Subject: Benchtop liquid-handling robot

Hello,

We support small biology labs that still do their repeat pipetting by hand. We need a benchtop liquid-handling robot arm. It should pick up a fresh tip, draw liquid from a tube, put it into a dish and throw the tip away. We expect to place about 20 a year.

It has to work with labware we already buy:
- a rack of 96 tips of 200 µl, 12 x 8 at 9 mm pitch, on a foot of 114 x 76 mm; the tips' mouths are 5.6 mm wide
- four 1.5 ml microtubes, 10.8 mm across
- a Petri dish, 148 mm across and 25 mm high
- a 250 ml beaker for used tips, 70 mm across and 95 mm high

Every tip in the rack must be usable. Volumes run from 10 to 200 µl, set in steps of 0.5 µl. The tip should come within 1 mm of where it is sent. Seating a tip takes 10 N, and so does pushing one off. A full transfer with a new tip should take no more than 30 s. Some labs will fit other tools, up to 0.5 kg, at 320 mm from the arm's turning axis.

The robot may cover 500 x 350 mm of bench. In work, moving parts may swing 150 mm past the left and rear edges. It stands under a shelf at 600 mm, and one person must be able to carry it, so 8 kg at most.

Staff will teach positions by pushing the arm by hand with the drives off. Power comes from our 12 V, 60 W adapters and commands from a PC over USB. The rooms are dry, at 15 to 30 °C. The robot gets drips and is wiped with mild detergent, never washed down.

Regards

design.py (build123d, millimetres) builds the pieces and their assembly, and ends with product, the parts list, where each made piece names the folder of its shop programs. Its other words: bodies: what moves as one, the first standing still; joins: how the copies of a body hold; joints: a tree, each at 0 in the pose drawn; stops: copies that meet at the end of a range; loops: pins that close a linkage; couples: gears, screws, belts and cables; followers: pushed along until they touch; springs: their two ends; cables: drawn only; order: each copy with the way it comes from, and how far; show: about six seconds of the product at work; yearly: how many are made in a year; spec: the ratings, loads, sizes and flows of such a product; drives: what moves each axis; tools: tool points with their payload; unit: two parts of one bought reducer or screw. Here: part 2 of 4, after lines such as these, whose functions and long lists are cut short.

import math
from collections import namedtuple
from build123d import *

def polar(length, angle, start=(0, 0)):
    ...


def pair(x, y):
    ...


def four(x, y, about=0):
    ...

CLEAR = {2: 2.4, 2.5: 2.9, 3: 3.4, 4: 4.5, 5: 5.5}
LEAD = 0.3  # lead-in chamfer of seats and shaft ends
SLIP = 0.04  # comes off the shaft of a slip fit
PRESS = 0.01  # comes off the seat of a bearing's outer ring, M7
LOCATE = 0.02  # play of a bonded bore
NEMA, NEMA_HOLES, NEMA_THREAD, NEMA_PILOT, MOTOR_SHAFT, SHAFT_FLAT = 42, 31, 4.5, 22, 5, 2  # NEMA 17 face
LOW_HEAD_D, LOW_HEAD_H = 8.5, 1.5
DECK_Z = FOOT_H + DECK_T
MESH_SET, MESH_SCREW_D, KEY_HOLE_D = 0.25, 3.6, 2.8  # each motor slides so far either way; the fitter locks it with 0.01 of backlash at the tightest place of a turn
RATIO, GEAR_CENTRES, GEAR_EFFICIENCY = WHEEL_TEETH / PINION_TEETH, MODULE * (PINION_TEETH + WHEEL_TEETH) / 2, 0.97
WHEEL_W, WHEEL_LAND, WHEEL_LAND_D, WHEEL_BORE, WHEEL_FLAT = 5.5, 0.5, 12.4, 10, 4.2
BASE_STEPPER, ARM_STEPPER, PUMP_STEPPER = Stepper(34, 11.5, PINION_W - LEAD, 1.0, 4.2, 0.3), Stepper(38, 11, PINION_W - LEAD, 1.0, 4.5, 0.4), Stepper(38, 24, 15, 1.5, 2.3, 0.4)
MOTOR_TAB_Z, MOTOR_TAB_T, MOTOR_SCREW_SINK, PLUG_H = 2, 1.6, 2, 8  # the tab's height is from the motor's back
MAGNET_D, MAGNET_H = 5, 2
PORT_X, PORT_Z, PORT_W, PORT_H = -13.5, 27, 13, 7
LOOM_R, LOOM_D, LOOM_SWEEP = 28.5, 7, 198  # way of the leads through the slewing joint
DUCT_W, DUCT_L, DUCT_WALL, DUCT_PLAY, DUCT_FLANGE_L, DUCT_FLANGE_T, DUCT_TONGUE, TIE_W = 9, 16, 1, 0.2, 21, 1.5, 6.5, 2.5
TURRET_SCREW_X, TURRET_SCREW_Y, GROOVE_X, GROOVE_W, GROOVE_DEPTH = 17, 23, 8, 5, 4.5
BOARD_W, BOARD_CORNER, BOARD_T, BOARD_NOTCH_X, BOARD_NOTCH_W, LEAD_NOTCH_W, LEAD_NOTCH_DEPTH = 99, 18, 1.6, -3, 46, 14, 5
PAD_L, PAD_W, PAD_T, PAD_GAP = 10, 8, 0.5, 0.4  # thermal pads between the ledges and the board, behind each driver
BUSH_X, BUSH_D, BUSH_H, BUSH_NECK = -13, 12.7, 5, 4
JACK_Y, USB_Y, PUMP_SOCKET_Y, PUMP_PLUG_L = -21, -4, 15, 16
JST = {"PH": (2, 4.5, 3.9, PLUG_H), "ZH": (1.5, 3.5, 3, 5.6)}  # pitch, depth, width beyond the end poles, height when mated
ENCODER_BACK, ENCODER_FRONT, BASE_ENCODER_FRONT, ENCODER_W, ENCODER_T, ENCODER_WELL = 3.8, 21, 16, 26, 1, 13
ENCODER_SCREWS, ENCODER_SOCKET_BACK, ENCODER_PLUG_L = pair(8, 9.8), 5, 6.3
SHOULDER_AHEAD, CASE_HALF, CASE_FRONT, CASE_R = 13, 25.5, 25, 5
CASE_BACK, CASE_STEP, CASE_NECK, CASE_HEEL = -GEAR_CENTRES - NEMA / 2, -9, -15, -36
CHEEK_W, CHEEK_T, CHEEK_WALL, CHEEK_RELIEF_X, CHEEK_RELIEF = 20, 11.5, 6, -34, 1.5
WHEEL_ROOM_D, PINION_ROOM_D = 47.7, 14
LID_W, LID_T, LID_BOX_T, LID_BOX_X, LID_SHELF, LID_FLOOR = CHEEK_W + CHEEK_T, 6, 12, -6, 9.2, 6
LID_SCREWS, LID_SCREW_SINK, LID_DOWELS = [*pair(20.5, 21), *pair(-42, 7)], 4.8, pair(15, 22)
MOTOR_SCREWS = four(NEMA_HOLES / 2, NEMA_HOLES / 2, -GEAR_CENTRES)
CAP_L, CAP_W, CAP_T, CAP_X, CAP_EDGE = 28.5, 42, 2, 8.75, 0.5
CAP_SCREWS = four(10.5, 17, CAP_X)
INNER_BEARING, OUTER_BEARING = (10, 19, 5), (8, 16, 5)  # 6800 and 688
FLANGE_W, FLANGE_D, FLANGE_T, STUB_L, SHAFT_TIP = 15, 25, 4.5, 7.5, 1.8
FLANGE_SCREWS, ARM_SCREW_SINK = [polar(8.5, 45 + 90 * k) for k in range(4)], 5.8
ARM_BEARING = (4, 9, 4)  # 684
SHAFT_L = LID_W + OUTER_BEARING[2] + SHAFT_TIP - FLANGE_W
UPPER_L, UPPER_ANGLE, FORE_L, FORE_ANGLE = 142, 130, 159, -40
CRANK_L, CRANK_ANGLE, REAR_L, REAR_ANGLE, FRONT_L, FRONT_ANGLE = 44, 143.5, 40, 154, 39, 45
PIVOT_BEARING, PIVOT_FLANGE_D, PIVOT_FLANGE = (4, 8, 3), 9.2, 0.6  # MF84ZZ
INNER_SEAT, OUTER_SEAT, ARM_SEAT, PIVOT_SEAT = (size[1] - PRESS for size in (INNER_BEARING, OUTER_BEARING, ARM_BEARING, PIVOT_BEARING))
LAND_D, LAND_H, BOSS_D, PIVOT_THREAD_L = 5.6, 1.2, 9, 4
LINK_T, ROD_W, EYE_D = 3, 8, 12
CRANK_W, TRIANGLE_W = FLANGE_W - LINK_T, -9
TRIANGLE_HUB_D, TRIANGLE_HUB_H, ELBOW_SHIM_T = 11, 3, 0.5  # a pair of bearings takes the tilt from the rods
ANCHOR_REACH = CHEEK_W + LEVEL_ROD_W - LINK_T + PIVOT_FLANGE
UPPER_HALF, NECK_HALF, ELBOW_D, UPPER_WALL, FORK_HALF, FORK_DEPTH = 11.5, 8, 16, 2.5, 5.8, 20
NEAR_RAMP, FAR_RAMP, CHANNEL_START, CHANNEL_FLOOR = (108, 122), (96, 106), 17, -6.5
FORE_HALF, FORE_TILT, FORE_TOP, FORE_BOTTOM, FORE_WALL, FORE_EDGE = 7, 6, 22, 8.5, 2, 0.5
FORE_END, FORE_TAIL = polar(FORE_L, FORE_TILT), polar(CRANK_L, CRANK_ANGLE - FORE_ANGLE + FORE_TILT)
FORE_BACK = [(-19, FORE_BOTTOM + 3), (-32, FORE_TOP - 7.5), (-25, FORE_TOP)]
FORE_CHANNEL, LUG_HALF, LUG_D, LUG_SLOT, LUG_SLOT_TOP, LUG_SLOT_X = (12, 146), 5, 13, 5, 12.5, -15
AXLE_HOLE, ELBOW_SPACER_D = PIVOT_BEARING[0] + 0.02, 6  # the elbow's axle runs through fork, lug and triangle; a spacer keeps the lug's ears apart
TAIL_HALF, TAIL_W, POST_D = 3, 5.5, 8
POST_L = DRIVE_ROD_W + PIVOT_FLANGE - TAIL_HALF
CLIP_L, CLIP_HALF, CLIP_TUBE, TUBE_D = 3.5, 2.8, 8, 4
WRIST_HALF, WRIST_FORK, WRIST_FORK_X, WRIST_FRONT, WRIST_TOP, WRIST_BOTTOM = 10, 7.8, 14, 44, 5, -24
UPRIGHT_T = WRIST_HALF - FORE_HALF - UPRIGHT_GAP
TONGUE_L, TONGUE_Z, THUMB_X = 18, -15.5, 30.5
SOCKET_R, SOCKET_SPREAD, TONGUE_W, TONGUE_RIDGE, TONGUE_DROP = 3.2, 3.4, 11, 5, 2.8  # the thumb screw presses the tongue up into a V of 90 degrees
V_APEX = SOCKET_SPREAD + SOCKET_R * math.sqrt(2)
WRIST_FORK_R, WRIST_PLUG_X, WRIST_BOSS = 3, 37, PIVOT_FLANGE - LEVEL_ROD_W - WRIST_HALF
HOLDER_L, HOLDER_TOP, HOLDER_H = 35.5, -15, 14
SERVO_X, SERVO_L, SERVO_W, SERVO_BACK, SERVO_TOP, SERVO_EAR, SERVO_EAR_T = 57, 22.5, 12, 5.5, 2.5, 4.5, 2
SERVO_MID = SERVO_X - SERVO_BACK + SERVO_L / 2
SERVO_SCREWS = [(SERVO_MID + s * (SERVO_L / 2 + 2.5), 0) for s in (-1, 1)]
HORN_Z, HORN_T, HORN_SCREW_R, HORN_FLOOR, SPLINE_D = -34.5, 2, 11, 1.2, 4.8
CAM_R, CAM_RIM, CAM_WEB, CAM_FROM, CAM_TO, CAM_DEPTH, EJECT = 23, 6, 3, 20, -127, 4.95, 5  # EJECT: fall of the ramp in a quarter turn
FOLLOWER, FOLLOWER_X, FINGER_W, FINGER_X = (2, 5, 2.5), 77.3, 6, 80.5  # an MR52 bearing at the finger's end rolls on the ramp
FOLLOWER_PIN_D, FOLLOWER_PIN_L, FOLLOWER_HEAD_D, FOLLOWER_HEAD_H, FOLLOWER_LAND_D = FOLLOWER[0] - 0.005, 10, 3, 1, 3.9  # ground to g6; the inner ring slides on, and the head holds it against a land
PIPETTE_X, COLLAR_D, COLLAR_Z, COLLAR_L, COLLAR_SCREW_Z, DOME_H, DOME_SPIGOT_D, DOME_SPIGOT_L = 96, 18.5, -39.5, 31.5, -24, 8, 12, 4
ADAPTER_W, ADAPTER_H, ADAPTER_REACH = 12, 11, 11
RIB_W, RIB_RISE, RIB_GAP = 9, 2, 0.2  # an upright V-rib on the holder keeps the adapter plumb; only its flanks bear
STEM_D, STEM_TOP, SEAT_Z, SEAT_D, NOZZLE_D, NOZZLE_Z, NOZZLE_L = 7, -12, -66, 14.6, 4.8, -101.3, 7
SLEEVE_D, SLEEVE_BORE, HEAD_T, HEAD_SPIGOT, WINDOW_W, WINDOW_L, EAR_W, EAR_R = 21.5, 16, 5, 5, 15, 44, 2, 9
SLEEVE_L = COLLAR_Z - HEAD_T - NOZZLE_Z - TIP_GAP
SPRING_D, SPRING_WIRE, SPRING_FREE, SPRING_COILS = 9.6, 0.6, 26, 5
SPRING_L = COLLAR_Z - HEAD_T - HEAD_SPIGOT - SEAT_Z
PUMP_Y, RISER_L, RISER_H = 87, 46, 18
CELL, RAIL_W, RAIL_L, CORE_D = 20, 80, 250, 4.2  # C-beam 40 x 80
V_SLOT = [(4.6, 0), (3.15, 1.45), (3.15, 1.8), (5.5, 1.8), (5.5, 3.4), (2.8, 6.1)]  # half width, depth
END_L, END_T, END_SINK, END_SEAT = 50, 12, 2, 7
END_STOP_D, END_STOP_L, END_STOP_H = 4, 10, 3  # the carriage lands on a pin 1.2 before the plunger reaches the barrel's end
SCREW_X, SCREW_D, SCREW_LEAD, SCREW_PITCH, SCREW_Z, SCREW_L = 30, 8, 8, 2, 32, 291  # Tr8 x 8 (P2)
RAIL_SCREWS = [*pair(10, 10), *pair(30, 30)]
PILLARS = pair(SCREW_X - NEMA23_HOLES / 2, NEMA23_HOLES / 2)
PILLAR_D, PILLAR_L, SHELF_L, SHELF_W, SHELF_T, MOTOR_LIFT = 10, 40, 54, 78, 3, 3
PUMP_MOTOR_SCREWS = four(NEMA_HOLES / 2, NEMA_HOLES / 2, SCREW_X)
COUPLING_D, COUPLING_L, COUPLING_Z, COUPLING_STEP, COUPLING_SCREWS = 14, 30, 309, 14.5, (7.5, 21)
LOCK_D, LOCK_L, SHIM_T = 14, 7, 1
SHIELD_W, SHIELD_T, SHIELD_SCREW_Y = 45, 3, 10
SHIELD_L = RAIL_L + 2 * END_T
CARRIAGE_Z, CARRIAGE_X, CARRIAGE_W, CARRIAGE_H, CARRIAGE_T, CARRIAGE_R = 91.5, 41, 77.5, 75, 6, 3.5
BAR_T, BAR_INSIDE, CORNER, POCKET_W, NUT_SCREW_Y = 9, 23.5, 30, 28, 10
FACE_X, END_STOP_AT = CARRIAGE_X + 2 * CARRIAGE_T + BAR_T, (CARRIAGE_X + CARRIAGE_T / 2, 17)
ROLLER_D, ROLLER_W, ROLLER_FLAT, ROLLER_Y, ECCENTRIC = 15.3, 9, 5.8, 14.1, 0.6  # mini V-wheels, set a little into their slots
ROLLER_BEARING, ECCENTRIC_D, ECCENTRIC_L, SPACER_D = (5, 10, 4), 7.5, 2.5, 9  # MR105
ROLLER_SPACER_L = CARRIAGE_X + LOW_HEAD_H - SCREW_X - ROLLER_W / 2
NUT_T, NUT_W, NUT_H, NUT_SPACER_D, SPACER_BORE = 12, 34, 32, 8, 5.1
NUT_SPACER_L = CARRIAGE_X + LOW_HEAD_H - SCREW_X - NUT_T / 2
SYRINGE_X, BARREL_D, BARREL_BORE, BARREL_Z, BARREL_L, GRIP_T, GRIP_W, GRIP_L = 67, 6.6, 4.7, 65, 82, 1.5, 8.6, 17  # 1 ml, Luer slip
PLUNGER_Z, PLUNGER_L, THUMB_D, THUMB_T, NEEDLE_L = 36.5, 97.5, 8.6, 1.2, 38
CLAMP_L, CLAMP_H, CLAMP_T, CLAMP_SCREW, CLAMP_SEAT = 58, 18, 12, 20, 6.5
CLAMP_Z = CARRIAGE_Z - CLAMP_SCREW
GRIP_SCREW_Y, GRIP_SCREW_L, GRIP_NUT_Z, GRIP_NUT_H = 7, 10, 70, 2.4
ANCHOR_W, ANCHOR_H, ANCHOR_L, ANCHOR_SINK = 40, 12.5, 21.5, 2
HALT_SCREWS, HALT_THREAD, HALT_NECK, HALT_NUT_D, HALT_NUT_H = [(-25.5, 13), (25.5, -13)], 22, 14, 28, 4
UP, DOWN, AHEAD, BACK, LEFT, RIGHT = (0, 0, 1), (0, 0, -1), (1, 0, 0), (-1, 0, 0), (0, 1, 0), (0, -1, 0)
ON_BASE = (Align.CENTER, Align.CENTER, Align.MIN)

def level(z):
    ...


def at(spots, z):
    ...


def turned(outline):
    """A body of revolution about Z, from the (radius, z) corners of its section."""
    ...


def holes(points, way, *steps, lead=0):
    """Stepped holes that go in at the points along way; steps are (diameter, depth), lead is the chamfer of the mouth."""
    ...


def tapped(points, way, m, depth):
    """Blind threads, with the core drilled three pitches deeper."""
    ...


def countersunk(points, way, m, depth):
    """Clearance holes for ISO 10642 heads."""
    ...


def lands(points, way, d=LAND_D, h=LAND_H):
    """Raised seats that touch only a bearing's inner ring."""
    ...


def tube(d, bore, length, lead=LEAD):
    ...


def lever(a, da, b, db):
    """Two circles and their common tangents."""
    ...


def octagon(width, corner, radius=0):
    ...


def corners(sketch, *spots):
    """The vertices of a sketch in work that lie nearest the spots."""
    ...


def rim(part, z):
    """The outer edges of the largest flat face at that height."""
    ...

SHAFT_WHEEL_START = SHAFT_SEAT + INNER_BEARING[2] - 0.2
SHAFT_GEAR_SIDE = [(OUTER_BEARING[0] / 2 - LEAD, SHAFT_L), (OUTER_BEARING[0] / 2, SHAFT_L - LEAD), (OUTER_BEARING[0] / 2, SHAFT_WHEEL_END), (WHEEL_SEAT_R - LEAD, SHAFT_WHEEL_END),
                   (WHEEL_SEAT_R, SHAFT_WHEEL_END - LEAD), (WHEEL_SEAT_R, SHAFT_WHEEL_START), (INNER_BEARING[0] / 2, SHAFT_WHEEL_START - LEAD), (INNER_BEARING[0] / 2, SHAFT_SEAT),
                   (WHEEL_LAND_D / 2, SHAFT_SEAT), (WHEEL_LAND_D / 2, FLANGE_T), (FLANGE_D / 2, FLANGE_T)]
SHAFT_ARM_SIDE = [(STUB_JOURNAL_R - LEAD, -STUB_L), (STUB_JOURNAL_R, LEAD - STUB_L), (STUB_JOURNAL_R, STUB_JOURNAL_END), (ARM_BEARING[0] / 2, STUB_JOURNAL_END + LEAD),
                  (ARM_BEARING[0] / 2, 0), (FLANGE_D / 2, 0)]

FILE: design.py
def make_output_shaft():
    """Journals for a 6800 and a 688 bearing, a flat for the wheel, a pocket for the encoder's magnet"""
    with BuildPart() as shaft:
        add(turned([(0, -STUB_L)] + SHAFT_ARM_SIDE + SHAFT_GEAR_SIDE[::-1] + [(0, SHAFT_L)]))
        with Locations((WHEEL_FLAT - LOCATE / 2, 0, SHAFT_WHEEL_START)):
            Box(2, WHEEL_BORE, SHAFT_L, align=(Align.MIN, Align.CENTER, Align.MIN), mode=Mode.SUBTRACT)
        holes([(0, 0, SHAFT_L)], DOWN, (MAGNET_D + 0.1, MAGNET_H))
        holes(at(FLANGE_SCREWS, FLANGE_T), DOWN, (2.5, FLANGE_T))
    return shaft.part


def case_outline(heel=0):
    """A gear case seen along the shoulder axis; heel 1 or -1 gives that side a long sole."""
    half = lambda s: [(CASE_BACK, s * NEMA / 2), (CASE_HEEL - 6 if s == heel else CASE_NECK, s * NEMA / 2), (CASE_HEEL if s == heel else CASE_STEP, s * CASE_HALF), (CASE_FRONT, s * CASE_HALF)]
    with BuildSketch() as outline:
        Polygon(*half(-1), *half(1)[::-1], align=None)
        fillet(corners(outline, *half(-1)[1:], *half(1)[1:]), CASE_R)
        chamfer(corners(outline, half(-1)[0], half(1)[0]), 3)
    return outline.sketch


def cheek(sole):
    """The inner half of a gear case: z = 0 faces the arm, and the sole lies at +Y or -Y."""
    with BuildPart() as half:
        extrude(case_outline(sole), amount=CHEEK_T)
        chamfer(rim(half.part, CHEEK_T), 0.4)
        with BuildSketch(level(CHEEK_WALL)):
            Circle(WHEEL_ROOM_D / 2)
            SlotCenterPoint((-GEAR_CENTRES / 2, 0), (-GEAR_CENTRES, 0), PINION_ROOM_D)
        extrude(amount=CHEEK_T, mode=Mode.SUBTRACT)
        holes([(0, 0, CHEEK_WALL)], DOWN, (INNER_SEAT, INNER_BEARING[2]), (INNER_BEARING[1] - 2, CHEEK_WALL), lead=LEAD)
        holes(at(LID_SCREWS, 0), UP, (6, LID_SCREW_SINK), (CLEAR[3], CHEEK_T))
        holes(at(MOTOR_SCREWS, 0), UP, (KEY_HOLE_D, CHEEK_T))  # the key reaches the motor's screws with the case shut, to set the mesh
        holes(at(LID_DOWELS, CHEEK_T), DOWN, (3, 6.8), lead=LEAD)
        tapped([(x - SHOULDER_AHEAD, sole * CASE_HALF, TURRET_SCREW_Y - CHEEK_W) for x in (-TURRET_SCREW_X, TURRET_SCREW_X)], (0, -sole, 0), 3, 8.5)
        holes([(-SHOULDER_AHEAD, sole * CASE_HALF, TURRET_SCREW_Y - CHEEK_W)], (0, -sole, 0), (3.05, 5.5), lead=LEAD)
    return half.part


def make_near_cheek():
    with BuildPart() as half:
        add(cheek(-1))
        with Locations((CHEEK_RELIEF_X, 0, 0)):  # room for the head of the crank pin
            Box(-CHEEK_RELIEF_X, 2 * CASE_HALF, CHEEK_RELIEF, align=(Align.MAX, Align.CENTER, Align.MIN), mode=Mode.SUBTRACT)
    return half.part


def make_far_cheek():
    x, y = polar(REAR_L, -REAR_ANGLE)
    with BuildPart() as half:
        add(cheek(1))
        lands([(x, y, 0)], DOWN, BOSS_D - 2.4, ANCHOR_REACH - LAND_H)  # anchor of the rear levelling rod
        lands([(x, y, 0)], DOWN, LAND_D, ANCHOR_REACH)
        tapped([(x, y, -ANCHOR_REACH)], UP, 3, 5)
    return half.part


def make_gear_lid():
    """The outer half of a gear case, with the motor's seat and the encoder's box."""
    with BuildPart() as lid:
        extrude(case_outline(), amount=LID_BOX_T)
        chamfer(rim(lid.part, LID_BOX_T), 1)
        chamfer(rim(lid.part, 0), 0.4)
        with Locations((LID_BOX_X, 0, LID_T)):
            Box(2 * NEMA, 2 * CASE_HALF, LID_BOX_T, align=(Align.MAX, Align.CENTER, Align.MIN), mode=Mode.SUBTRACT)
        room = ENCODER_FRONT + ENCODER_BACK + 0.8
        with BuildSketch(level(LID_SHELF)):
            with Locations(((ENCODER_FRONT - ENCODER_BACK) / 2, 0)):
                RectangleRounded(room, ENCODER_W + 0.4, 2.5)
        extrude(amount=LID_BOX_T, mode=Mode.SUBTRACT)
        with BuildSketch(level(LID_FLOOR)):
            with Locations(((ENCODER_FRONT - ENCODER_BACK) / 2, 0)):
                RectangleRounded(room, ENCODER_WELL, 2.5)
            with Locations((CASE_FRONT, 0)):
                Rectangle(14, 11)
        extrude(amount=LID_BOX_T, mode=Mode.SUBTRACT)
        holes([(0, 0, 0)], UP, (OUTER_SEAT, OUTER_BEARING[2]), (OUTER_BEARING[1] - 4, OUTER_BEARING[2] + 0.3), (8.4, LID_FLOOR), lead=LEAD)
        holes([(-GEAR_CENTRES, 0, LID_T)], DOWN, (NEMA_PILOT + 2 * MESH_SET, LID_T), lead=LEAD)
        holes(at(MOTOR_SCREWS, 0), UP, (6.5, MOTOR_SCREW_SINK), (MESH_SCREW_D, LID_T))
        tapped(at(LID_SCREWS[:2], 0), UP, 3, 6)
        holes(at(LID_SCREWS[2:], 0), UP, (3, LID_T))
        holes(at(LID_DOWELS, 0), UP, (3.05, 5), lead=LEAD)
        tapped(at(CAP_SCREWS, LID_BOX_T), DOWN, 2, 4.5)
        tapped(at(ENCODER_SCREWS, LID_SHELF), DOWN, 2, 3.5)
    return lid.part


def make_encoder_cover():
    with BuildPart() as cover:
        with BuildSketch():
            with Locations((CAP_X, 0)):
                RectangleRounded(CAP_L, CAP_W, 2)
        extrude(amount=CAP_T)
        chamfer(rim(cover.part, CAP_T), CAP_EDGE)
        countersunk(at(CAP_SCREWS, CAP_T), DOWN, 2, CAP_T)
    return cover.part


# ---------------------------------------------------------------- links

def make_upper_arm():
    with BuildPart() as arm:
        with BuildSketch(level(-UPPER_HALF)):
            add(lever((0, 0), FLANGE_D, (UPPER_L, 0), ELBOW_D))
        extrude(amount=2 * UPPER_HALF)
        lands([(0, 0, -UPPER_HALF)], DOWN, FLANGE_D, FLANGE_W - UPPER_HALF)
        with BuildSketch(Plane.XZ):
            for s, (wide, narrow) in ((1, NEAR_RAMP), (-1, FAR_RAMP)):
                Polygon(*[(wide, s * UPPER_HALF), (narrow, s * NECK_HALF), (UPPER_L + ELBOW_D, s * NECK_HALF), (UPPER_L + ELBOW_D, s * UPPER_HALF)][::s], align=None)
        extrude(amount=FLANGE_D, both=True, mode=Mode.SUBTRACT)
        with BuildSketch(Plane.XZ):
            with Locations((UPPER_L, 0)):
                RectangleRounded(2 * FORK_DEPTH, 2 * FORK_HALF, 4.5)
        extrude(amount=FLANGE_D, both=True, mode=Mode.SUBTRACT)
        with BuildSketch(Plane.XZ.offset(-CHANNEL_FLOOR)):  # open to the back, for the servo's lead
            with Locations((CHANNEL_START, 0)):
                RectangleRounded(FAR_RAMP[0] - CHANNEL_START, 2 * (UPPER_HALF - UPPER_WALL), 4.5, align=(Align.MIN, Align.CENTER))
                Rectangle(UPPER_L - CHANNEL_START, 8, align=(Align.MIN, Align.CENTER))
            with Locations((UPPER_L / 2, 0)):
                Rectangle(UPPER_L / 2, 2 * FORK_HALF, align=(Align.MIN, Align.CENTER))
        extrude(amount=-FLANGE_D, mode=Mode.SUBTRACT)
        for s in (-1, 1):
            holes([(UPPER_L, 0, s * NECK_HALF)], (0, 0, -s), (PIVOT_SEAT, NECK_HALF), lead=LEAD)
        holes([(0, 0, UPPER_HALF)], DOWN, (ARM_SEAT, ARM_BEARING[2]), (ARM_BEARING[1] - 2, ARM_BEARING[2] + 1), lead=LEAD)
        holes([(0, 0, -FLANGE_W)], UP, (ARM_BEARING[0] + 0.05, FLANGE_W + UPPER_HALF), lead=LEAD)
        holes(at(FLANGE_SCREWS, UPPER_HALF), DOWN, (5, ARM_SCREW_SINK), (CLEAR[2.5], UPPER_HALF + FLANGE_W))
    return arm.part


def make_forearm():
    """X runs along the beam, which rises over the elbow so that the arm can fold."""
    end_r = FORE_TOP - FORE_END[1]
    tail_root = (FORE_BACK[1][0] + 3.5, FORE_BACK[1][1] - 0.8)
    with BuildPart() as arm:
        with BuildSketch(level(-FORE_HALF)):
            with BuildLine():
                Polyline((FORE_END[0], FORE_TOP), *FORE_BACK[::-1], (LUG_SLOT_X, FORE_BOTTOM), (FORE_CHANNEL[1], FORE_BOTTOM), polar(end_r, -78, FORE_END))
                ThreePointArc(polar(end_r, -78, FORE_END), polar(end_r, 0, FORE_END), (FORE_END[0], FORE_TOP))
            make_face()
        extrude(amount=2 * FORE_HALF)
        chamfer(rim(arm.part, FORE_HALF) + rim(arm.part, -FORE_HALF), FORE_EDGE)
        with BuildSketch(level(-LUG_HALF)):
            Circle(LUG_D / 2)
            Rectangle(LUG_D, FORE_BOTTOM + 1, align=(Align.CENTER, Align.MIN))
        extrude(amount=2 * LUG_HALF)
        with BuildSketch(level(-TAIL_HALF)):
            add(lever(tail_root, TAIL_W + 0.5, FORE_TAIL, TAIL_W))
            with Locations(FORE_TAIL):
                Circle(POST_D / 2 + 1)
        extrude(amount=2 * TAIL_HALF)
        for s in (-1, 1):
            lands([(0, 0, s * LUG_HALF), (*FORE_END, s * FORE_HALF)], (0, 0, s), h=PIVOT_FLANGE)
        with BuildSketch(Plane.XZ.offset(FORE_WALL - FORE_TOP)):  # open underneath, for the servo's lead
            with Locations((FORE_CHANNEL[0], 0)):
                RectangleRounded(FORE_CHANNEL[1] - FORE_CHANNEL[0], 2 * (FORE_HALF - FORE_WALL), 3.5, align=(Align.MIN, Align.CENTER))
        extrude(amount=FORE_TOP, mode=Mode.SUBTRACT)
        with BuildSketch(Plane.XZ.offset(-LUG_SLOT_TOP)):
            SlotCenterPoint((0, 0), (LUG_SLOT_X, 0), LUG_SLOT)
        extrude(amount=FORE_TOP, mode=Mode.SUBTRACT)
        holes(at([FORE_END, FORE_TAIL], FORE_HALF + 1), DOWN, (3, 2 * FORE_HALF + 2))
        holes([(0, 0, FORE_HALF)], DOWN, (AXLE_HOLE, 2 * FORE_HALF))
    return arm.part


TAIL_POST = [(POST_D / 2 - LEAD, 0), (POST_D / 2, LEAD), (POST_D / 2, POST_L - LAND_H), (LAND_D / 2, POST_L - LAND_H), (LAND_D / 2, POST_L)]


def make_tail_post():
    with BuildPart() as post:
        add(turned([(0, 0)] + TAIL_POST + [(0, POST_L)]))
        holes([(0, 0, 0)], UP, (PIVOT_BEARING[0] + 0.05, POST_L))
    return post.part


def make_crank():
    with BuildPart() as crank:
        extrude(lever((0, 0), FLANGE_D, (CRANK_L, 0), EYE_D - 1), amount=LINK_T, dir=UP)
        lands([(CRANK_L, 0, LINK_T)], UP)
        lands([(0, 0, 0)], DOWN, LAND_D + 0.6, CRANK_W - UPPER_HALF)
        holes([(0, 0, LINK_T)], DOWN, (ARM_BEARING[0] + 0.05, LINK_T + 1), lead=LEAD)
        countersunk(at(FLANGE_SCREWS, 0), UP, 2.5, LINK_T)
        holes([(CRANK_L, 0, 0)], UP, (3, LINK_T + LAND_H))
    return crank.part


def make_elbow_triangle():
    """z = 0 faces the rods."""
    pins = [(0, 0), polar(FRONT_L, FRONT_ANGLE), polar(REAR_L, REAR_ANGLE)]
    with BuildPart() as triangle:
        with BuildSketch():
            Polygon(*pins, align=None)
            offset(amount=4)
            with Locations(*pins):
                Circle(EYE_D / 2)
        extrude(amount=LINK_T)
        with BuildSketch() as window:
            Polygon(*pins, align=None)
            offset(amount=-2.2, kind=Kind.INTERSECTION)
            fillet(window.vertices(), 2.5)
            Circle(EYE_D / 2 + 1, mode=Mode.SUBTRACT)
            fillet([v for v in window.vertices() if math.hypot(v.X, v.Y) < EYE_D / 2 + 1.1], 2.5)
        extrude(amount=LINK_T, mode=Mode.SUBTRACT)
        lands(at(pins[1:], 0), DOWN)
        holes(at(pins[1:], LINK_T), DOWN, (3, LINK_T + LAND_H))
        lands([(0, 0, 0)], DOWN, TRIANGLE_HUB_D, TRIANGLE_HUB_H)
        holes([(0, 0, -TRIANGLE_HUB_H)], UP, (PIVOT_SEAT, TRIANGLE_HUB_H + LINK_T), lead=LEAD)
    return triangle.part


def rod(length):
    with BuildPart() as link:
        with BuildSketch() as outline:
            Rectangle(length, ROD_W, align=(Align.MIN, Align.CENTER))
            with Locations((0, 0), (length, 0)):
                Circle(EYE_D / 2)
            fillet([v for v in outline.vertices() if abs(abs(v.Y) - ROD_W / 2) < 1e-4], 6)
        extrude(amount=LINK_T)
        holes([(0, 0, LINK_T), (length, 0, LINK_T)], DOWN, (PIVOT_SEAT, LINK_T), lead=LEAD)
    return link.part


def make_arm_rod():
    return rod(UPPER_L)


def make_front_rod():
    return rod(FORE_L)


def make_tube_clip():
    """X lies across the rod toward the tube; the rod snaps in from +Y."""
    wall, barb = CLIP_HALF - LINK_T / 2, 0.4
    with BuildPart() as clip:
        with BuildSketch():
            with Locations((-ROD_W / 2 - wall, 0)):
                RectangleRounded(ROD_W / 2 + wall + CLIP_TUBE + 3.5, 2 * CLIP_HALF, 0.6, align=(Align.MIN, Align.CENTER))
            Rectangle(ROD_W - 0.06, LINK_T, mode=Mode.SUBTRACT)
            Polygon((barb - ROD_W / 2, 0), (ROD_W / 2 - barb, 0), (ROD_W / 2 - barb, LINK_T / 2 + barb), (ROD_W / 2 + 0.1, CLIP_HALF), (-ROD_W / 2 - 0.1, CLIP_HALF),
                    (barb - ROD_W / 2, LINK_T / 2 + barb), align=None, mode=Mode.SUBTRACT)
            with Locations((CLIP_TUBE, 0)):
                Circle(TUBE_D / 2, mode=Mode.SUBTRACT)
                Rectangle(TUBE_D, TUBE_D - 1.2, align=(Align.MIN, Align.CENTER), mode=Mode.SUBTRACT)
        extrude(amount=CLIP_L)
    return clip.part


def make_wrist_bracket():
    top_pin = polar(FRONT_L, FRONT_ANGLE)
    with BuildPart() as wrist:
        with BuildSketch(level(-WRIST_HALF)) as outline:
            Polygon((0, WRIST_TOP), (0, -8.5), (WRIST_FORK_X + 1, -8.5), (WRIST_FORK_X + 1, -13), (22.5, WRIST_BOTTOM), (WRIST_FRONT, WRIST_BOTTOM), (WRIST_FRONT, WRIST_TOP), align=None)
            fillet(corners(outline, (WRIST_FORK_X + 1, -8.5)), 3.2)
            fillet(corners(outline, (WRIST_FRONT, WRIST_TOP)), 1)
            Circle(6.5)
            with Locations((0, -2)):
                Circle(6.5)
        extrude(amount=2 * WRIST_HALF)
        with BuildSketch(level(-WRIST_HALF)) as upright:
            foot = (top_pin[0] - EYE_D / 2, WRIST_TOP)
            Polygon(foot, (WRIST_FORK_X + 1, WRIST_TOP), (WRIST_FRONT - 0.5, 0), (WRIST_FRONT - 1.5, WRIST_TOP), polar(EYE_D / 2, 21, top_pin), polar(EYE_D / 2, 180, top_pin), align=None)
            fillet(corners(upright, foot), 2.5)
            with Locations(top_pin):
                Circle(EYE_D / 2)
        extrude(amount=UPRIGHT_T)
        lands([(*top_pin, -WRIST_HALF)], DOWN, BOSS_D, WRIST_BOSS - LAND_H)
        lands([(*top_pin, -WRIST_HALF)], DOWN, LAND_D, WRIST_BOSS)
        with BuildSketch(Plane.XZ):
            RectangleRounded(2 * WRIST_FORK_X, 2 * WRIST_FORK, WRIST_FORK_R)
        extrude(amount=10, both=True, mode=Mode.SUBTRACT)
        with BuildSketch(Plane.YZ.offset(WRIST_FRONT)):  # socket for the tool's tongue
            Polygon((TONGUE_Z, -SOCKET_SPREAD), (TONGUE_Z + SOCKET_SPREAD, 0), (TONGUE_Z, SOCKET_SPREAD), align=None)
            offset(amount=SOCKET_R)
        extrude(amount=-TONGUE_L - 0.5, mode=Mode.SUBTRACT)
        for s in (-1, 1):
            holes([(0, 0, s * WRIST_HALF)], (0, 0, -s), (PIVOT_SEAT, WRIST_HALF), lead=LEAD)
        holes([(*top_pin, UPRIGHT_T - WRIST_HALF)], DOWN, (3, UPRIGHT_T + WRIST_BOSS))
        holes([(THUMB_X, WRIST_BOTTOM, 0)], LEFT, (4, TONGUE_Z - WRIST_BOTTOM))
    return wrist.part


# ---------------------------------------------------------------- pipette head

def v_rib(rise):
    """In plan, from the holder's front at x = 0."""
    return [(0, -RIB_W / 2), (rise, rise - RIB_W / 2), (rise, RIB_W / 2 - rise), (0, RIB_W / 2)]


def make_servo_holder():
    front, ridge = WRIST_FRONT + HOLDER_L, V_APEX - TONGUE_RIDGE / 2
    half = [(TONGUE_W / 2 - 1, -TONGUE_DROP), (TONGUE_W / 2, 1 - TONGUE_DROP), (TONGUE_W / 2, V_APEX - TONGUE_W / 2), (TONGUE_RIDGE / 2, ridge)]
    with BuildPart() as holder:
        with Locations((WRIST_FRONT, 0, HOLDER_TOP)):
            Box(HOLDER_L, 2 * WRIST_HALF, HOLDER_H, align=(Align.MIN, Align.CENTER, Align.MAX))
        with Locations((WRIST_FRONT, 0, HOLDER_TOP)):
            Box(2.7, 2 * WRIST_HALF, TONGUE_Z + ridge - HOLDER_TOP, align=(Align.MIN, Align.CENTER, Align.MIN))
        with BuildSketch(Plane.YZ.offset(WRIST_FRONT)):
            with Locations((0, TONGUE_Z)):
                Polygon(*half, *[(-y, z) for y, z in half[::-1]], align=None)
        extrude(amount=-TONGUE_L)
        chamfer(holder.faces().sort_by(Axis.X)[0].edges(), 0.8)
        with Locations((SERVO_MID, 0, HOLDER_TOP)):
            Box(SERVO_L + 0.4, SERVO_W + 0.4, HOLDER_H, align=(Align.CENTER, Align.CENTER, Align.MAX), mode=Mode.SUBTRACT)
        with BuildSketch(level(HOLDER_TOP - HOLDER_H)):
            with Locations((front, 0)):
                Polygon(*v_rib(RIB_RISE), align=None)
        extrude(amount=COLLAR_SCREW_Z + ADAPTER_H / 2 - HOLDER_TOP + HOLDER_H)
        holes([(WRIST_FRONT, 0, COLLAR_SCREW_Z)], AHEAD, (6, HOLDER_L - 3.5), (CLEAR[3], HOLDER_L + RIB_RISE))  # way for the collar's screw and its key
        holes(at(SERVO_SCREWS, HOLDER_TOP), DOWN, (1.7, 5.1))
    return holder.part


def make_collar_adapter():
    """Its groove and its saddle are bonded as the screw draws them home, so that the pipette stays plumb when the print creeps."""
    with BuildPart() as adapter:
        with Locations((RIB_GAP, 0, 0)):
            Box(ADAPTER_REACH - RIB_GAP, ADAPTER_W, ADAPTER_H, align=(Align.MIN, Align.CENTER, Align.CENTER))
        with BuildSketch():
            Polygon(*v_rib(RIB_RISE + RIB_GAP), align=None)
            with Locations((PIPETTE_X - WRIST_FRONT - HOLDER_L, 0)):
                Circle((COLLAR_D + LOCATE) / 2)
        extrude(amount=ADAPTER_H, both=True, mode=Mode.SUBTRACT)
        holes([(0, 0, 0)], AHEAD, (CLEAR[3], ADAPTER_REACH))
    return adapter.part


def make_ejector_disc():
    """z = 0 lies on the servo's horn; the rim's underside is a helical ramp."""
    with BuildPart() as disc:
        for k in range(8):
            a = CAM_FROM + (CAM_TO - CAM_FROM) * k / 7
            with BuildSketch(Plane.XZ.rotated((0, 0, a))):
                with Locations((CAM_R, 0)):
                    Rectangle(CAM_RIM, CAM_DEPTH - EJECT * a / 90, align=Align.MAX)
        loft()
        with BuildSketch():
            with BuildLine():
                web = CAM_R - CAM_RIM / 2
                ThreePointArc(polar(web, CAM_FROM - 1), polar(web, -50), polar(web, CAM_TO + 1))
                Polyline(polar(web, CAM_TO + 1), (-HORN_SCREW_R - 3, -2), (-HORN_SCREW_R - 3, 3), (0, 6), polar(web, CAM_FROM - 1))
            make_face()
        extrude(amount=-CAM_WEB)
        holes([(s * HORN_SCREW_R, 0, 0) for s in (-1, 1)], DOWN, (CLEAR[2], CAM_WEB))
        holes([(0, 0, 0)], DOWN, (4.6, CAM_WEB))
    return disc.part


def make_pipette_collar():
    with BuildPart() as collar:
        add(turned(tube(COLLAR_D, STEM_D + 0.05, COLLAR_L)))
        holes([(0, 0, COLLAR_L)], DOWN, (DOME_SPIGOT_D, DOME_SPIGOT_L + 0.5), lead=LEAD)
        holes([(COLLAR_D / 2, 0, COLLAR_SCREW_Z - COLLAR_Z)], BACK, (5, COLLAR_D / 2))
        holes([(-COLLAR_D / 2, 0, COLLAR_SCREW_Z - COLLAR_Z)], AHEAD, (3, COLLAR_D / 2))
    return collar.part


def make_pipette_cap():
    with BuildPart() as cap:
        with BuildSketch(Plane.XZ):
            with BuildLine():
                spigot, bore = DOME_SPIGOT_D / 2 - 0.1, TUBE_D / 2 + 0.3
                Polyline((3, DOME_H), (bore, DOME_H), (bore, -DOME_SPIGOT_L), (spigot - 0.4, -DOME_SPIGOT_L), (spigot, 0.4 - DOME_SPIGOT_L), (spigot, 0), (COLLAR_D / 2, 0), (COLLAR_D / 2, 1.5))
                TangentArc((COLLAR_D / 2, 1.5), (3, DOME_H), tangent=(0, 1))
            make_face()
        revolve(axis=Axis.Z)
    return cap.part

def make_ejector_head():
    """z = 0 stops against the collar; the finger carries the pin of the roller that the ramp bears on."""
    with BuildPart() as head:
        add(turned([(STEM_D / 2 + 0.2, 0), (SLEEVE_D / 2, 0), (SLEEVE_D / 2, -HEAD_T), (SLEEVE_BORE / 2 - 0.1, -HEAD_T), (SLEEVE_BORE / 2 - 0.1, 0.4 - HEAD_T - HEAD_SPIGOT),
                    (SLEEVE_BORE / 2 - 0.5, -HEAD_T - HEAD_SPIGOT), (STEM_D / 2 + 0.2, -HEAD_T - HEAD_SPIGOT)]))
        with BuildSketch(Plane.YZ.offset(-SLEEVE_BORE / 2)):
            Rectangle(FINGER_W, HEAD_T, align=(Align.CENTER, Align.MAX))
        extrude(amount=FINGER_X - PIPETTE_X + SLEEVE_BORE / 2)
        land = [(FOLLOWER_X + FOLLOWER[2] - PIPETTE_X, 0, -FOLLOWER[1] / 2)]
        lands(land, AHEAD, FOLLOWER_LAND_D, FINGER_X - FOLLOWER_X - FOLLOWER[2])
        holes(land, AHEAD, (FOLLOWER[0] + 0.05, FOLLOWER_PIN_L - FOLLOWER[2] + 0.5))
    return head.part


def make_ejector_sleeve():
    nose, hole = 12, NOZZLE_D / 2 + 0.2
    with BuildPart() as sleeve:
        with BuildSketch(Plane.XZ):
            with BuildLine():
                Polyline((4, -SLEEVE_L), (hole, -SLEEVE_L), (hole, 4.5 - SLEEVE_L), (SLEEVE_BORE / 2, nose - SLEEVE_L), (SLEEVE_BORE / 2, 0), (SLEEVE_D / 2, 0), (SLEEVE_D / 2, nose - SLEEVE_L))
                TangentArc((SLEEVE_D / 2, nose - SLEEVE_L), (4, -SLEEVE_L), tangent=(0, -1))
            make_face()
        revolve(axis=Axis.Z)
        with BuildSketch(Plane.XZ):
            with Locations((0, -6 - WINDOW_L / 2)):
                SlotOverall(WINDOW_L, WINDOW_W, rotation=90)
        extrude(amount=SLEEVE_D, both=True, mode=Mode.SUBTRACT)
        Box(2 * EAR_R + 0.5, EAR_W + 0.4, COLLAR_Z - HEAD_T - SEAT_Z + 3, align=(Align.CENTER, Align.CENTER, Align.MAX), mode=Mode.SUBTRACT)  # ways for the shaft's ears
    return sleeve.part


def make_return_spring():
    with BuildPart() as spring:
        Cylinder(SPRING_D / 2, SPRING_L, align=ON_BASE)
        Cylinder(SPRING_D / 2 - SPRING_WIRE, SPRING_L, align=ON_BASE, mode=Mode.SUBTRACT)
    return spring.part


# ---------------------------------------------------------------- pump

def rail_section():
    """C-beam 40 x 80: fourteen V-slots, six cores and five hollows."""
    slots = [*[(0, y, 0) for y in (-30, -10, 10, 30)], *[(CELL, y, 180) for y in (-10, 10)]]
    for s in (-1, 1):
        slots += [(10, s * 40, -s * 90), (30, s * 40, -s * 90), (2 * CELL, s * 30, 180), (30, s * CELL, s * 90)]
    with BuildSketch() as section:
        Rectangle(2 * CELL, RAIL_W, align=(Align.MIN, Align.CENTER))
        with Locations((2 * CELL, 0)):
            Rectangle(2 * CELL, 2 * CELL, mode=Mode.SUBTRACT)
        fillet([v for v in section.vertices() if abs(v.X - CELL) > 1], 1.5)
        with Locations(*[Pos(x, y) * Rot(0, 0, turn) for x, y, turn in slots]):
            Polygon(*[(d, -w) for w, d in V_SLOT], *[(d, w) for w, d in V_SLOT[::-1]], align=None, mode=Mode.SUBTRACT)
        with Locations(*[Pos(10, y) * Rot(0, 0, 90) for y in (-CELL, 0, CELL)], *pair(CELL, 30)):
            Polygon((6.1, -2.8), (6.1, 2.8), (0.7, 8.2), (-0.7, 8.2), (-6.1, 2.8), (-6.1, -2.8), (-0.7, -8.2), (0.7, -8.2), align=None, mode=Mode.SUBTRACT)
        with Locations(*RAIL_SCREWS, *pair(10, 30)):
            Circle(CORE_D / 2, mode=Mode.SUBTRACT)
    return section.sketch


RAIL_THREAD = 12


def make_rail():
    with BuildPart() as rail:
        extrude(rail_section(), amount=RAIL_L, dir=UP)
        holes(at(RAIL_SCREWS, 0), UP, (5, RAIL_THREAD))
        holes(at(RAIL_SCREWS, RAIL_L), DOWN, (5, RAIL_THREAD))
    return rail.part


def make_end_plate():
    """z = 0 lies on the rail."""
    with BuildPart() as plate:
        Box(END_L, RAIL_W, END_T, align=(Align.MIN, Align.CENTER, Align.MIN))
        holes([(SCREW_X, 0, 0)], UP, (OUTER_SEAT, END_SEAT), (OUTER_BEARING[1] - 3, END_T), lead=LEAD)  # 688 bearing
        holes(at(RAIL_SCREWS, END_T), DOWN, (9, END_SINK), (CLEAR[5], END_T))
        holes(at(PILLARS, END_T), DOWN, (5, END_T))
        holes([(*END_STOP_AT, 0)], UP, (END_STOP_D - PRESS, END_STOP_L - END_STOP_H + 0.8), lead=LEAD)
        tapped([(END_L, s * SHIELD_SCREW_Y, END_T / 2) for s in (-1, 1)], BACK, 5, 9)
    return plate.part


def make_pump_foot():
    with BuildPart() as foot:
        Box(RISER_L, RAIL_W, RISER_H, align=(Align.MIN, Align.CENTER, Align.MIN))
        holes(at(PILLARS, RISER_H), DOWN, (CLEAR[5], RISER_H))
    return foot.part


def make_shield():
    with BuildPart() as shield:
        with BuildSketch():
            Rectangle(SHIELD_W, SHIELD_L, align=(Align.CENTER, Align.MIN))
            for s in (-1, 1):
                with Locations((s * SHIELD_SCREW_Y, END_T / 2)):
                    Circle(CLEAR[5] / 2, mode=Mode.SUBTRACT)
                with Locations((s * SHIELD_SCREW_Y, SHIELD_L)):
                    SlotCenterToCenter(END_T + 1, CLEAR[5], rotation=90, mode=Mode.SUBTRACT)
        extrude(amount=SHIELD_T)
    return shield.part


def make_motor_shelf():
    with BuildPart() as shelf:
        Box(SHELF_L, SHELF_W, SHELF_T, align=(Align.MIN, Align.CENTER, Align.MIN))
        holes([(SCREW_X, 0, 0)], UP, (NEMA_PILOT + 1, SHELF_T))
        holes(at(PUMP_MOTOR_SCREWS, 0), UP, (CLEAR[3], SHELF_T))
        holes(at(PILLARS, 0), UP, (CLEAR[5], SHELF_T))
    return shelf.part


def make_motor_pillar():
    return turned(tube(PILLAR_D, SPACER_BORE, PILLAR_L))


def make_nut_spacer():
    return turned(tube(NUT_SPACER_D, SPACER_BORE, NUT_SPACER_L))


ROLLER_SPACER = [(SPACER_D / 2 - LEAD, 0), (SPACER_D / 2, LEAD), (SPACER_D / 2, ROLLER_SPACER_L - 0.5), (3.5, ROLLER_SPACER_L - 0.5), (3.5, ROLLER_SPACER_L)]


def make_roller_spacer():
    return turned([(SPACER_BORE / 2, 0)] + ROLLER_SPACER + [(SPACER_BORE / 2, ROLLER_SPACER_L)])


def make_eccentric_spacer():
    """Turned with a 9 mm spanner, it presses its wheel into the rail's slot."""
    with BuildPart() as spacer:
        with BuildSketch():
            RegularPolygon(SPACER_D / 2, 6, major_radius=False)
        extrude(amount=ROLLER_SPACER_L - 0.5)
        lands([(0, ECCENTRIC, 0)], UP, 7, ROLLER_SPACER_L)
        lands([(0, 0, 0)], DOWN, ECCENTRIC_D - SLIP, ECCENTRIC_L)
        holes([(0, ECCENTRIC, ROLLER_SPACER_L)], DOWN, (SPACER_BORE, ROLLER_SPACER_L + ECCENTRIC_L))
    return spacer.part


ROLLER_SIDE_R = ROLLER_D / 2 - (ROLLER_W - ROLLER_FLAT) / 2
ROLLER_TREAD = [(ROLLER_SIDE_R, -ROLLER_W / 2), (ROLLER_D / 2, -ROLLER_FLAT / 2), (ROLLER_D / 2, ROLLER_FLAT / 2), (ROLLER_SIDE_R, ROLLER_W / 2)]
ROLLER_SEAT_R = (ROLLER_BEARING[1] - 0.04) / 2
ROLLER_SEAT = [(ROLLER_SEAT_R + LEAD, ROLLER_W / 2), (ROLLER_SEAT_R, ROLLER_W / 2 - LEAD), (ROLLER_SEAT_R, SHIM_T / 2), (4.3, SHIM_T / 2)]


def make_v_wheel():
    return turned(ROLLER_TREAD + ROLLER_SEAT + [(r, -z) for r, z in ROLLER_SEAT[::-1]])


def make_carriage_plate():
    """The inner and the outer plate are alike, and stand back to back."""
    top, floor = CARRIAGE_T, CARRIAGE_T - LOW_HEAD_H
    with BuildPart() as plate:
        with BuildSketch():
            RectangleRounded(CARRIAGE_W, CARRIAGE_H, CARRIAGE_R)
            SlotOverall(18, 7, rotation=90, mode=Mode.SUBTRACT)
        extrude(amount=CARRIAGE_T)
        chamfer(rim(plate.part, top), 0.4)
        with BuildSketch(level(floor)):
            RectangleRounded(POCKET_W + 2, POCKET_W, 3.5)
        extrude(amount=LOW_HEAD_H, mode=Mode.SUBTRACT)
        holes(at([*pair(-ROLLER_Y, CORNER), (-CORNER, CORNER), (CORNER, -CORNER)], top), DOWN, (10, LOW_HEAD_H), (5.1, top))
        holes(at(pair(ROLLER_Y, CORNER), top), DOWN, (12, LOW_HEAD_H), (ECCENTRIC_D, top))
        holes([(s * NUT_SCREW_Y, y, floor) for s in (-1, 1) for y in (0, 10)], DOWN, (5.1, floor))
        holes(at([(CORNER, CORNER), (-CORNER, -CORNER), *four(CLAMP_SCREW, CLAMP_SCREW), *four(CORNER, 10)], top), DOWN, (5, top))
        holes(at([*four(10, 20), (-22.5, 0), (22.5, 0)], top), DOWN, (3, top))
    return plate.part


def make_riser_bar():
    with BuildPart() as bar:
        with BuildSketch() as outline:
            with Locations((BAR_INSIDE, 0)):
                Rectangle(CARRIAGE_W / 2 - BAR_INSIDE, CARRIAGE_H, align=(Align.MIN, Align.CENTER))
            fillet(outline.vertices().group_by(Axis.X)[-1], CARRIAGE_R)
        extrude(amount=BAR_T)
        holes(at(pair(CORNER, CORNER), BAR_T), DOWN, (5.1, BAR_T))
    return bar.part


def make_lock_collar():
    with BuildPart() as collar:
        add(turned(tube(LOCK_D, SCREW_D + 0.05, LOCK_L)))
        holes([(LOCK_D / 2, 0, LOCK_L / 2)], BACK, (3, LOCK_D / 2))
    return collar.part


def make_coupling():
    with BuildPart() as coupling:
        add(turned(tube(COUPLING_D, MOTOR_SHAFT + 0.02, COUPLING_L)))
        holes([(0, 0, 0)], UP, (SCREW_D + 0.02, COUPLING_STEP), lead=LEAD)
        holes([(0, -COUPLING_D / 2, z) for z in COUPLING_SCREWS], LEFT, (4, COUPLING_D))
    return coupling.part


def make_syringe_clamp():
    """The barrel lies in the middle; two set screws in captive nuts hold its finger grip down in the slit, without backlash."""
    axis = SYRINGE_X - FACE_X
    with BuildPart() as clamp:
        with BuildSketch():
            SlotOverall(CLAMP_L, CLAMP_H)
        extrude(amount=CLAMP_T)
        chamfer(rim(clamp.part, CLAMP_T), 1)
        with BuildSketch(Plane.XZ):
            mouth = BARREL_D / 2 + 0.15
            with Locations((0, axis)):
                Circle(mouth)
            Polygon((-mouth, axis), (mouth, axis), (mouth, axis + 2), (mouth + 1.5, CLAMP_T), (-mouth - 1.5, CLAMP_T), (-mouth, axis + 2), align=None)
        extrude(amount=CLAMP_H, both=True, mode=Mode.SUBTRACT)
        with Locations((0, BARREL_Z - CLAMP_Z, 0)):
            Box(GRIP_L + 1, GRIP_T + 0.5, CLAMP_T, align=(Align.CENTER, Align.MIN, Align.MIN), mode=Mode.SUBTRACT)
        with Locations(*[(s * (GRIP_SCREW_Y - 0.6), GRIP_NUT_Z + GRIP_NUT_H - CLAMP_Z, 0) for s in (-1, 1)]):
            Box(7, GRIP_NUT_H + 0.3, axis + 3.4, align=(Align.CENTER, Align.MAX, Align.MIN), mode=Mode.SUBTRACT)
        holes([(s * GRIP_SCREW_Y, CLAMP_H / 2, axis) for s in (-1, 1)], RIGHT, (CLEAR[3], CLAMP_Z + CLAMP_H / 2 - BARREL_Z - GRIP_T))
        holes([(s * CLAMP_SCREW, 0, CLAMP_T) for s in (-1, 1)], DOWN, (10.5, CLAMP_T - CLAMP_SEAT), (CLEAR[5], CLAMP_T))
    return clamp.part


def make_plunger_anchor():
    """z = 0 lies on the shield; a hexagon screw from below, set lightly with a spanner from the front, clamps the plunger's thumb rest under the roof of the T-slot."""
    axis, roof = SYRINGE_X - END_L - SHIELD_T, PLUNGER_Z + THUMB_T - DECK_Z - RISER_H
    with BuildPart() as anchor:
        Box(ANCHOR_W, ANCHOR_H, ANCHOR_L, align=(Align.CENTER, Align.MIN, Align.MIN))
        for width, y0, y1 in ((THUMB_D + 0.4, roof - THUMB_T - 0.6, roof), (4.6, roof, ANCHOR_H)):
            with BuildSketch(Plane.XZ.offset(-y0)):
                SlotCenterPoint((0, ANCHOR_L), (0, axis), width)
            extrude(amount=y0 - y1, mode=Mode.SUBTRACT)
        holes([(s * SHIELD_SCREW_Y, END_T / 2, ANCHOR_L) for s in (-1, 1)], DOWN, (9, ANCHOR_SINK), (CLEAR[5], ANCHOR_L))
        holes([(0, 0, axis)], LEFT, (5, 6.5), (CLEAR[4], roof - THUMB_T))  # heat-set insert M4
    return anchor.part


# ---------------------------------------------------------------- bought parts

def screw(m, length, head, key=0, shoulder=None):
    """head: the (radius, z) corners of the head; key: its hexagon socket, or 0 for a cross recess; shoulder: (diameter, length)."""
    neck = [(m / 2, -shoulder[1]), (shoulder[0] / 2, -shoulder[1]), (shoulder[0] / 2, 0)] if shoulder else [(m / 2, 0)] * (head[0][1] == 0)
    top = head[-1][1]
    with BuildPart() as part:
        add(turned([(0, -length), (0.38 * m, -length), (m / 2, 0.12 * m - length), *neck, *head, (0, top)]))
        with BuildSketch(level(top)):
            if key:
                RegularPolygon(key / 2, 6, major_radius=False)
            else:
                Rectangle(m, 0.22 * m)
                Rectangle(0.22 * m, m)
        extrude(amount=-min(0.45 * m, 0.7 * (top - head[0][1])), mode=Mode.SUBTRACT)
    return part.part


def make_cap_screw(m, length):
    d, key = {2.5: (4.5, 2), 3: (5.5, 2.5), 4: (7, 3), 5: (8.5, 4)}[m]
    return screw(m, length, [(d / 2, 0), (d / 2, 0.9 * m), (0.45 * d, m)], key)


def make_countersunk_screw(m, length):
    return screw(m, length, [(m / 2, -0.62 * m), (1.12 * m, 0)], {2: 1.3, 2.5: 1.5, 3: 2, 4: 2.5, 5: 3}[m])


def make_button_screw(m, length):
    r, h = 0.95 * m, 0.55 * m
    return screw(m, length, [(r, 0), (r, 0.15 * h), (0.91 * r, 0.4 * h), (0.45 * r, h)], m / 2 + 0.5)


def make_pan_screw(m, length):
    d, h = {2: (4, 1.6), 2.2: (4.2, 1.8), 3: (5.6, 2.4)}[m]
    return screw(m, length, [(d / 2, 0), (d / 2, 0.45 * h), (0.3 * d, h)])


def make_low_head_screw(length):
    return screw(5, length, [(LOW_HEAD_D / 2, 0), (LOW_HEAD_D / 2, LOW_HEAD_H - 0.3), (LOW_HEAD_D / 2 - 0.3, LOW_HEAD_H)], 3)


def make_pivot_screw(shoulder):
    return screw(3, shoulder + PIVOT_THREAD_L, [(3, 0), (3, 1), (2.3, 1.6)], shoulder=(PIVOT_BEARING[0], shoulder))


def make_hexagon_screw(m, length, across, height):
    with BuildPart() as part:
        add(make_nut(m, across, height))
        add(turned([(0, -length), (0.38 * m, -length), (m / 2, 0.12 * m - length), (m / 2, height), (0, height)]))
    return part.part


def make_set_screw(m, length):
    with BuildPart() as part:
        add(turned([(0, -length), (0.38 * m, -length), (m / 2, 0.12 * m - length), (m / 2, 0), (0, 0)]))
        with BuildSketch():
            RegularPolygon(m / 4, 6, major_radius=False)
        extrude(amount=-1.5, mode=Mode.SUBTRACT)
    return part.part


THUMB_SCREW_L = 8


def make_thumb_screw():
    with BuildPart() as part:
        add(turned([(0, -THUMB_SCREW_L), (1.6, -THUMB_SCREW_L), (2, 0.4 - THUMB_SCREW_L), (2, 0), (7.5, 0), (8, 0.5), (8, 3), (7.5, 3.5), (0, 3.5)]))
        with PolarLocations(8.2, 30):
            Cylinder(0.5, 3.5, align=ON_BASE, mode=Mode.SUBTRACT)
    return part.part


def make_nut(m, across, height):
    with BuildPart() as nut:
        with BuildSketch():
            RegularPolygon(across / 2, 6, major_radius=False)
        extrude(amount=height)
        add(turned(tube(across * 1.16, m, height, across * 0.08)), mode=Mode.INTERSECT)
    return nut.part


def make_ring(bore, d, length):
    return turned([(bore / 2, 0), (d / 2, 0), (d / 2, length), (bore / 2, length)])


def make_pin(d, length):
    return turned(tube(d, 0, length, d / 10))


def make_follower_pin():
    r, head = FOLLOWER_PIN_D / 2, FOLLOWER_HEAD_D / 2
    return turned([(0, -FOLLOWER_HEAD_H), (head - 0.2, -FOLLOWER_HEAD_H), (head, 0.2 - FOLLOWER_HEAD_H), (head, 0), (r, 0), (r, FOLLOWER_PIN_L - LEAD), (r - LEAD, FOLLOWER_PIN_L), (0, FOLLOWER_PIN_L)])


def make_inner_ring(size):
    bore, d, width = size
    return make_ring(bore, bore + 0.32 * (d - bore), width)


def make_outer_ring(size, flange=0):
    """With its balls and its sunken shields."""
    bore, d, width = size
    inside, shield = (bore + 0.32 * (d - bore)) / 2 + 0.1, (d - 0.27 * (d - bore)) / 2
    outside = [(d / 2, width - flange), (PIVOT_FLANGE_D / 2, width - flange), (PIVOT_FLANGE_D / 2, width)] if flange else [(d / 2, width)]
    return turned([(inside, 0.3), (shield, 0.3), (shield, 0), (d / 2, 0), *outside, (shield, width), (shield, width - 0.3), (inside, width - 0.3)])


def make_stepper(kind):
    """NEMA 17: z = 0 is the mounting face. Four cross-recessed screws in the back tie it together."""
    spots, length = four(NEMA_HOLES / 2, NEMA_HOLES / 2), kind.length
    with BuildPart() as motor:
        extrude(octagon(NEMA - 0.4, 6), amount=-length)
        for z, depth in ((0, 7), (8 - length, 8)):
            with BuildSketch(level(z)):
                add(octagon(NEMA, 3.5, 1.5))
            extrude(amount=-depth)
        Cylinder(NEMA_PILOT / 2, 2, align=ON_BASE)
        holes([(0, 0, 2)], DOWN, (MOTOR_SHAFT + 0.1, length))
        holes(at(spots, 0), DOWN, (3, NEMA_THREAD))
        holes(at(spots, -length), UP, (6.4, 2.6))
        with Locations(*[Pos(x, y, 2.6 - length) * Rot(180, 0, 0) for x, y in spots]):
            add(make_pan_screw(3, 8))
        if kind == PUMP_STEPPER:
            holes([(0, 0, -length)], UP, (9, 2))
    return motor.part


def make_motor_shaft(kind):
    length, reach, flat_l = kind[:3]
    with BuildPart() as shaft:
        add(turned([(0, 2.5 - length), (MOTOR_SHAFT / 2, 2.5 - length), (MOTOR_SHAFT / 2, reach - LEAD), (MOTOR_SHAFT / 2 - LEAD, reach), (0, reach)]))
        with Locations((0, SHAFT_FLAT, reach)):
            Box(MOTOR_SHAFT, 2, flat_l, align=(Align.CENTER, Align.MIN, Align.MAX), mode=Mode.SUBTRACT)
    return shaft.part


def make_motor_tab(kind):
    """The small board that carries a stepper's socket."""
    with BuildPart() as tab:
        with Locations((NEMA / 2, 0, MOTOR_TAB_Z - kind.length)):
            Box(6.5, 16, MOTOR_TAB_T, align=(Align.MIN, Align.CENTER, Align.MIN))
    return tab.part


def make_plug(depth, width, height):
    """A keyed plug and its soldered header as one block on z = 0"""
    with BuildPart() as plug:
        Box(depth, width, height, align=ON_BASE)
        with Locations((depth / 2, 0, height)):
            Box(1.6, width / 3, height, mode=Mode.SUBTRACT)
    return plug.part


def make_board_plug(series, poles):
    pitch, depth, ends, height = JST[series]
    return make_plug(depth, (poles - 1) * pitch + ends, height)


def make_thermal_pad():
    with BuildPart() as pad:
        Box(PAD_L, PAD_W, PAD_T, align=ON_BASE)
    return pad.part


def make_pump_socket():
    """The mouth faces -X; the plug's barb catches in the window."""
    with BuildPart() as socket:
        Box(8, 12.5, 6, align=(Align.MIN, Align.CENTER, Align.MIN))
        with Locations((0, 0, 0.8)):
            Box(6, 11, 4.4, align=(Align.MIN, Align.CENTER, Align.MIN), mode=Mode.SUBTRACT)
        with Locations((3, 0, 3)):
            Box(2.2, 4, 3, align=ON_BASE, mode=Mode.SUBTRACT)
    return socket.part


def make_pump_plug():
    with BuildPart() as plug:
        with Locations((6, 0, 0.85)):
            Box(PUMP_PLUG_L, 10.9, 4.3, align=(Align.MAX, Align.CENTER, Align.MIN))
        with BuildSketch(Plane.XZ):
            Polygon((2, 5.1), (4, 5.1), (2, 5.6), align=None)
        extrude(amount=1.8, both=True)
    return plug.part


def make_loom_bush():
    """z = 0 lies on the board's face. Its halves close round the wires, and the barb of its outer wall catches behind the board."""
    r, bore = BUSH_D / 2 - 0.05, LOOM_D / 2
    return turned([(bore, BUSH_H - 0.5), (bore + 0.5, BUSH_H), (r, BUSH_H), (r, 0.8), (r + 1, 0.8), (r + 1, 0), (r, 0), (r, -BOARD_T), (r + 0.4, -BOARD_T), (r - 0.1, -BOARD_T - 1.4), (r - 0.6, -BOARD_T - 1.4),
                   (r - 0.6, BUSH_H - 1), (bore + 1, BUSH_H - 1), (bore + 1, -BUSH_NECK), (bore + 0.5, -BUSH_NECK), (bore, 0.5 - BUSH_NECK)])


def make_loom_tie():
    """Round the wound wires and the duct's tongue."""
    with BuildPart() as tie:
        with BuildSketch():
            with Locations((-DUCT_WALL / 2, 0)):
                RectangleRounded(LOOM_D + DUCT_WALL + 2, LOOM_D + 2, 2)
                RectangleRounded(LOOM_D + DUCT_WALL, LOOM_D, 1, mode=Mode.SUBTRACT)
            with Locations((0, LOOM_D / 2)):
                Rectangle(4, 3.5, align=(Align.CENTER, Align.MIN))
        extrude(amount=TIE_W)
    return tie.part


def make_lead_clip():
    """Sticks to y = 0; the lead runs along X under its tongue"""
    with BuildPart() as clip:
        Box(10, 1, 10, align=(Align.CENTER, Align.MIN, Align.CENTER))
        with BuildSketch(Plane.YZ):
            Polygon((1, -3.5), (4.5, -3.5), (4.5, 3), (2.5, 3), (3.5, 1.5), (3.5, -2.5), (1, -2.5), align=None)
        extrude(amount=2.5, both=True)
    return clip.part


def make_port_socket():
    with BuildPart() as socket:
        with BuildSketch():
            RectangleRounded(PORT_W - 0.1, PORT_H - 0.1, 1.6)
        extrude(amount=-8)
        Box(10, 4, 6, align=(Align.CENTER, Align.CENTER, Align.MAX), mode=Mode.SUBTRACT)
    return socket.part


def make_power_button():
    return turned([(0, -18), (3.2, -18), (3.2, -8), (4, -8), (4, 0), (4.8, 0), (4.8, 1.2), (3.5, 1.6), (3.5, 2.8), (0, 3)])


def make_stop_button():
    """z = 0 lies on the box; the contact sits in the neck."""
    r = HALT_THREAD / 2
    return turned([(0, -32), (9.5, -32), (9.5, -HALT_NECK), (r, -HALT_NECK), (r, 0), (14.5, 0), (14.5, 2), (11, 3.5), (11, 10), (18, 12), (20, 15), (20, 20), (16, 24), (0, 25)])


def make_servo():
    """In the wrist's frame, output down."""
    with BuildPart() as servo:
        with Locations((SERVO_MID, 0, SERVO_TOP)):
            Box(SERVO_L, SERVO_W, SERVO_TOP - HOLDER_TOP + 10, align=(Align.CENTER, Align.CENTER, Align.MAX))
        chamfer(servo.edges().group_by(Axis.Z)[-1], 0.6)
        with Locations((SERVO_MID, 0, HOLDER_TOP)):
            Box(SERVO_L + 2 * SERVO_EAR, SERVO_W, SERVO_EAR_T, align=ON_BASE)
        lands([(SERVO_X, 0, HOLDER_TOP - 10)], DOWN, 2 * SERVO_BACK - 0.2, 4.5)
        holes([(SERVO_X, 0, HOLDER_TOP - 14.5)], UP, (SPLINE_D + 0.1, 8))
        holes(at(SERVO_SCREWS, HOLDER_TOP), UP, (2.4, SERVO_EAR_T))
    return servo.part


def make_servo_output():
    with BuildPart() as shaft:
        Cylinder(SPLINE_D / 2, 11.7, align=ON_BASE)
        holes([(0, 0, 0)], UP, (2, 5))
    return shaft.part


def make_servo_horn():
    with BuildPart() as horn:
        with BuildSketch():
            SlotCenterToCenter(2 * HORN_SCREW_R, 5.5)
        extrude(amount=HORN_T)
        Cylinder(3.4, 4.6, align=ON_BASE)
        holes([(0, 0, 4.6)], DOWN, (SPLINE_D, 4.6 - HORN_FLOOR), (CLEAR[2], 4.6))
        holes([(s * HORN_SCREW_R, 0, 0) for s in (-1, 1)], UP, (2, HORN_T))
    return horn.part
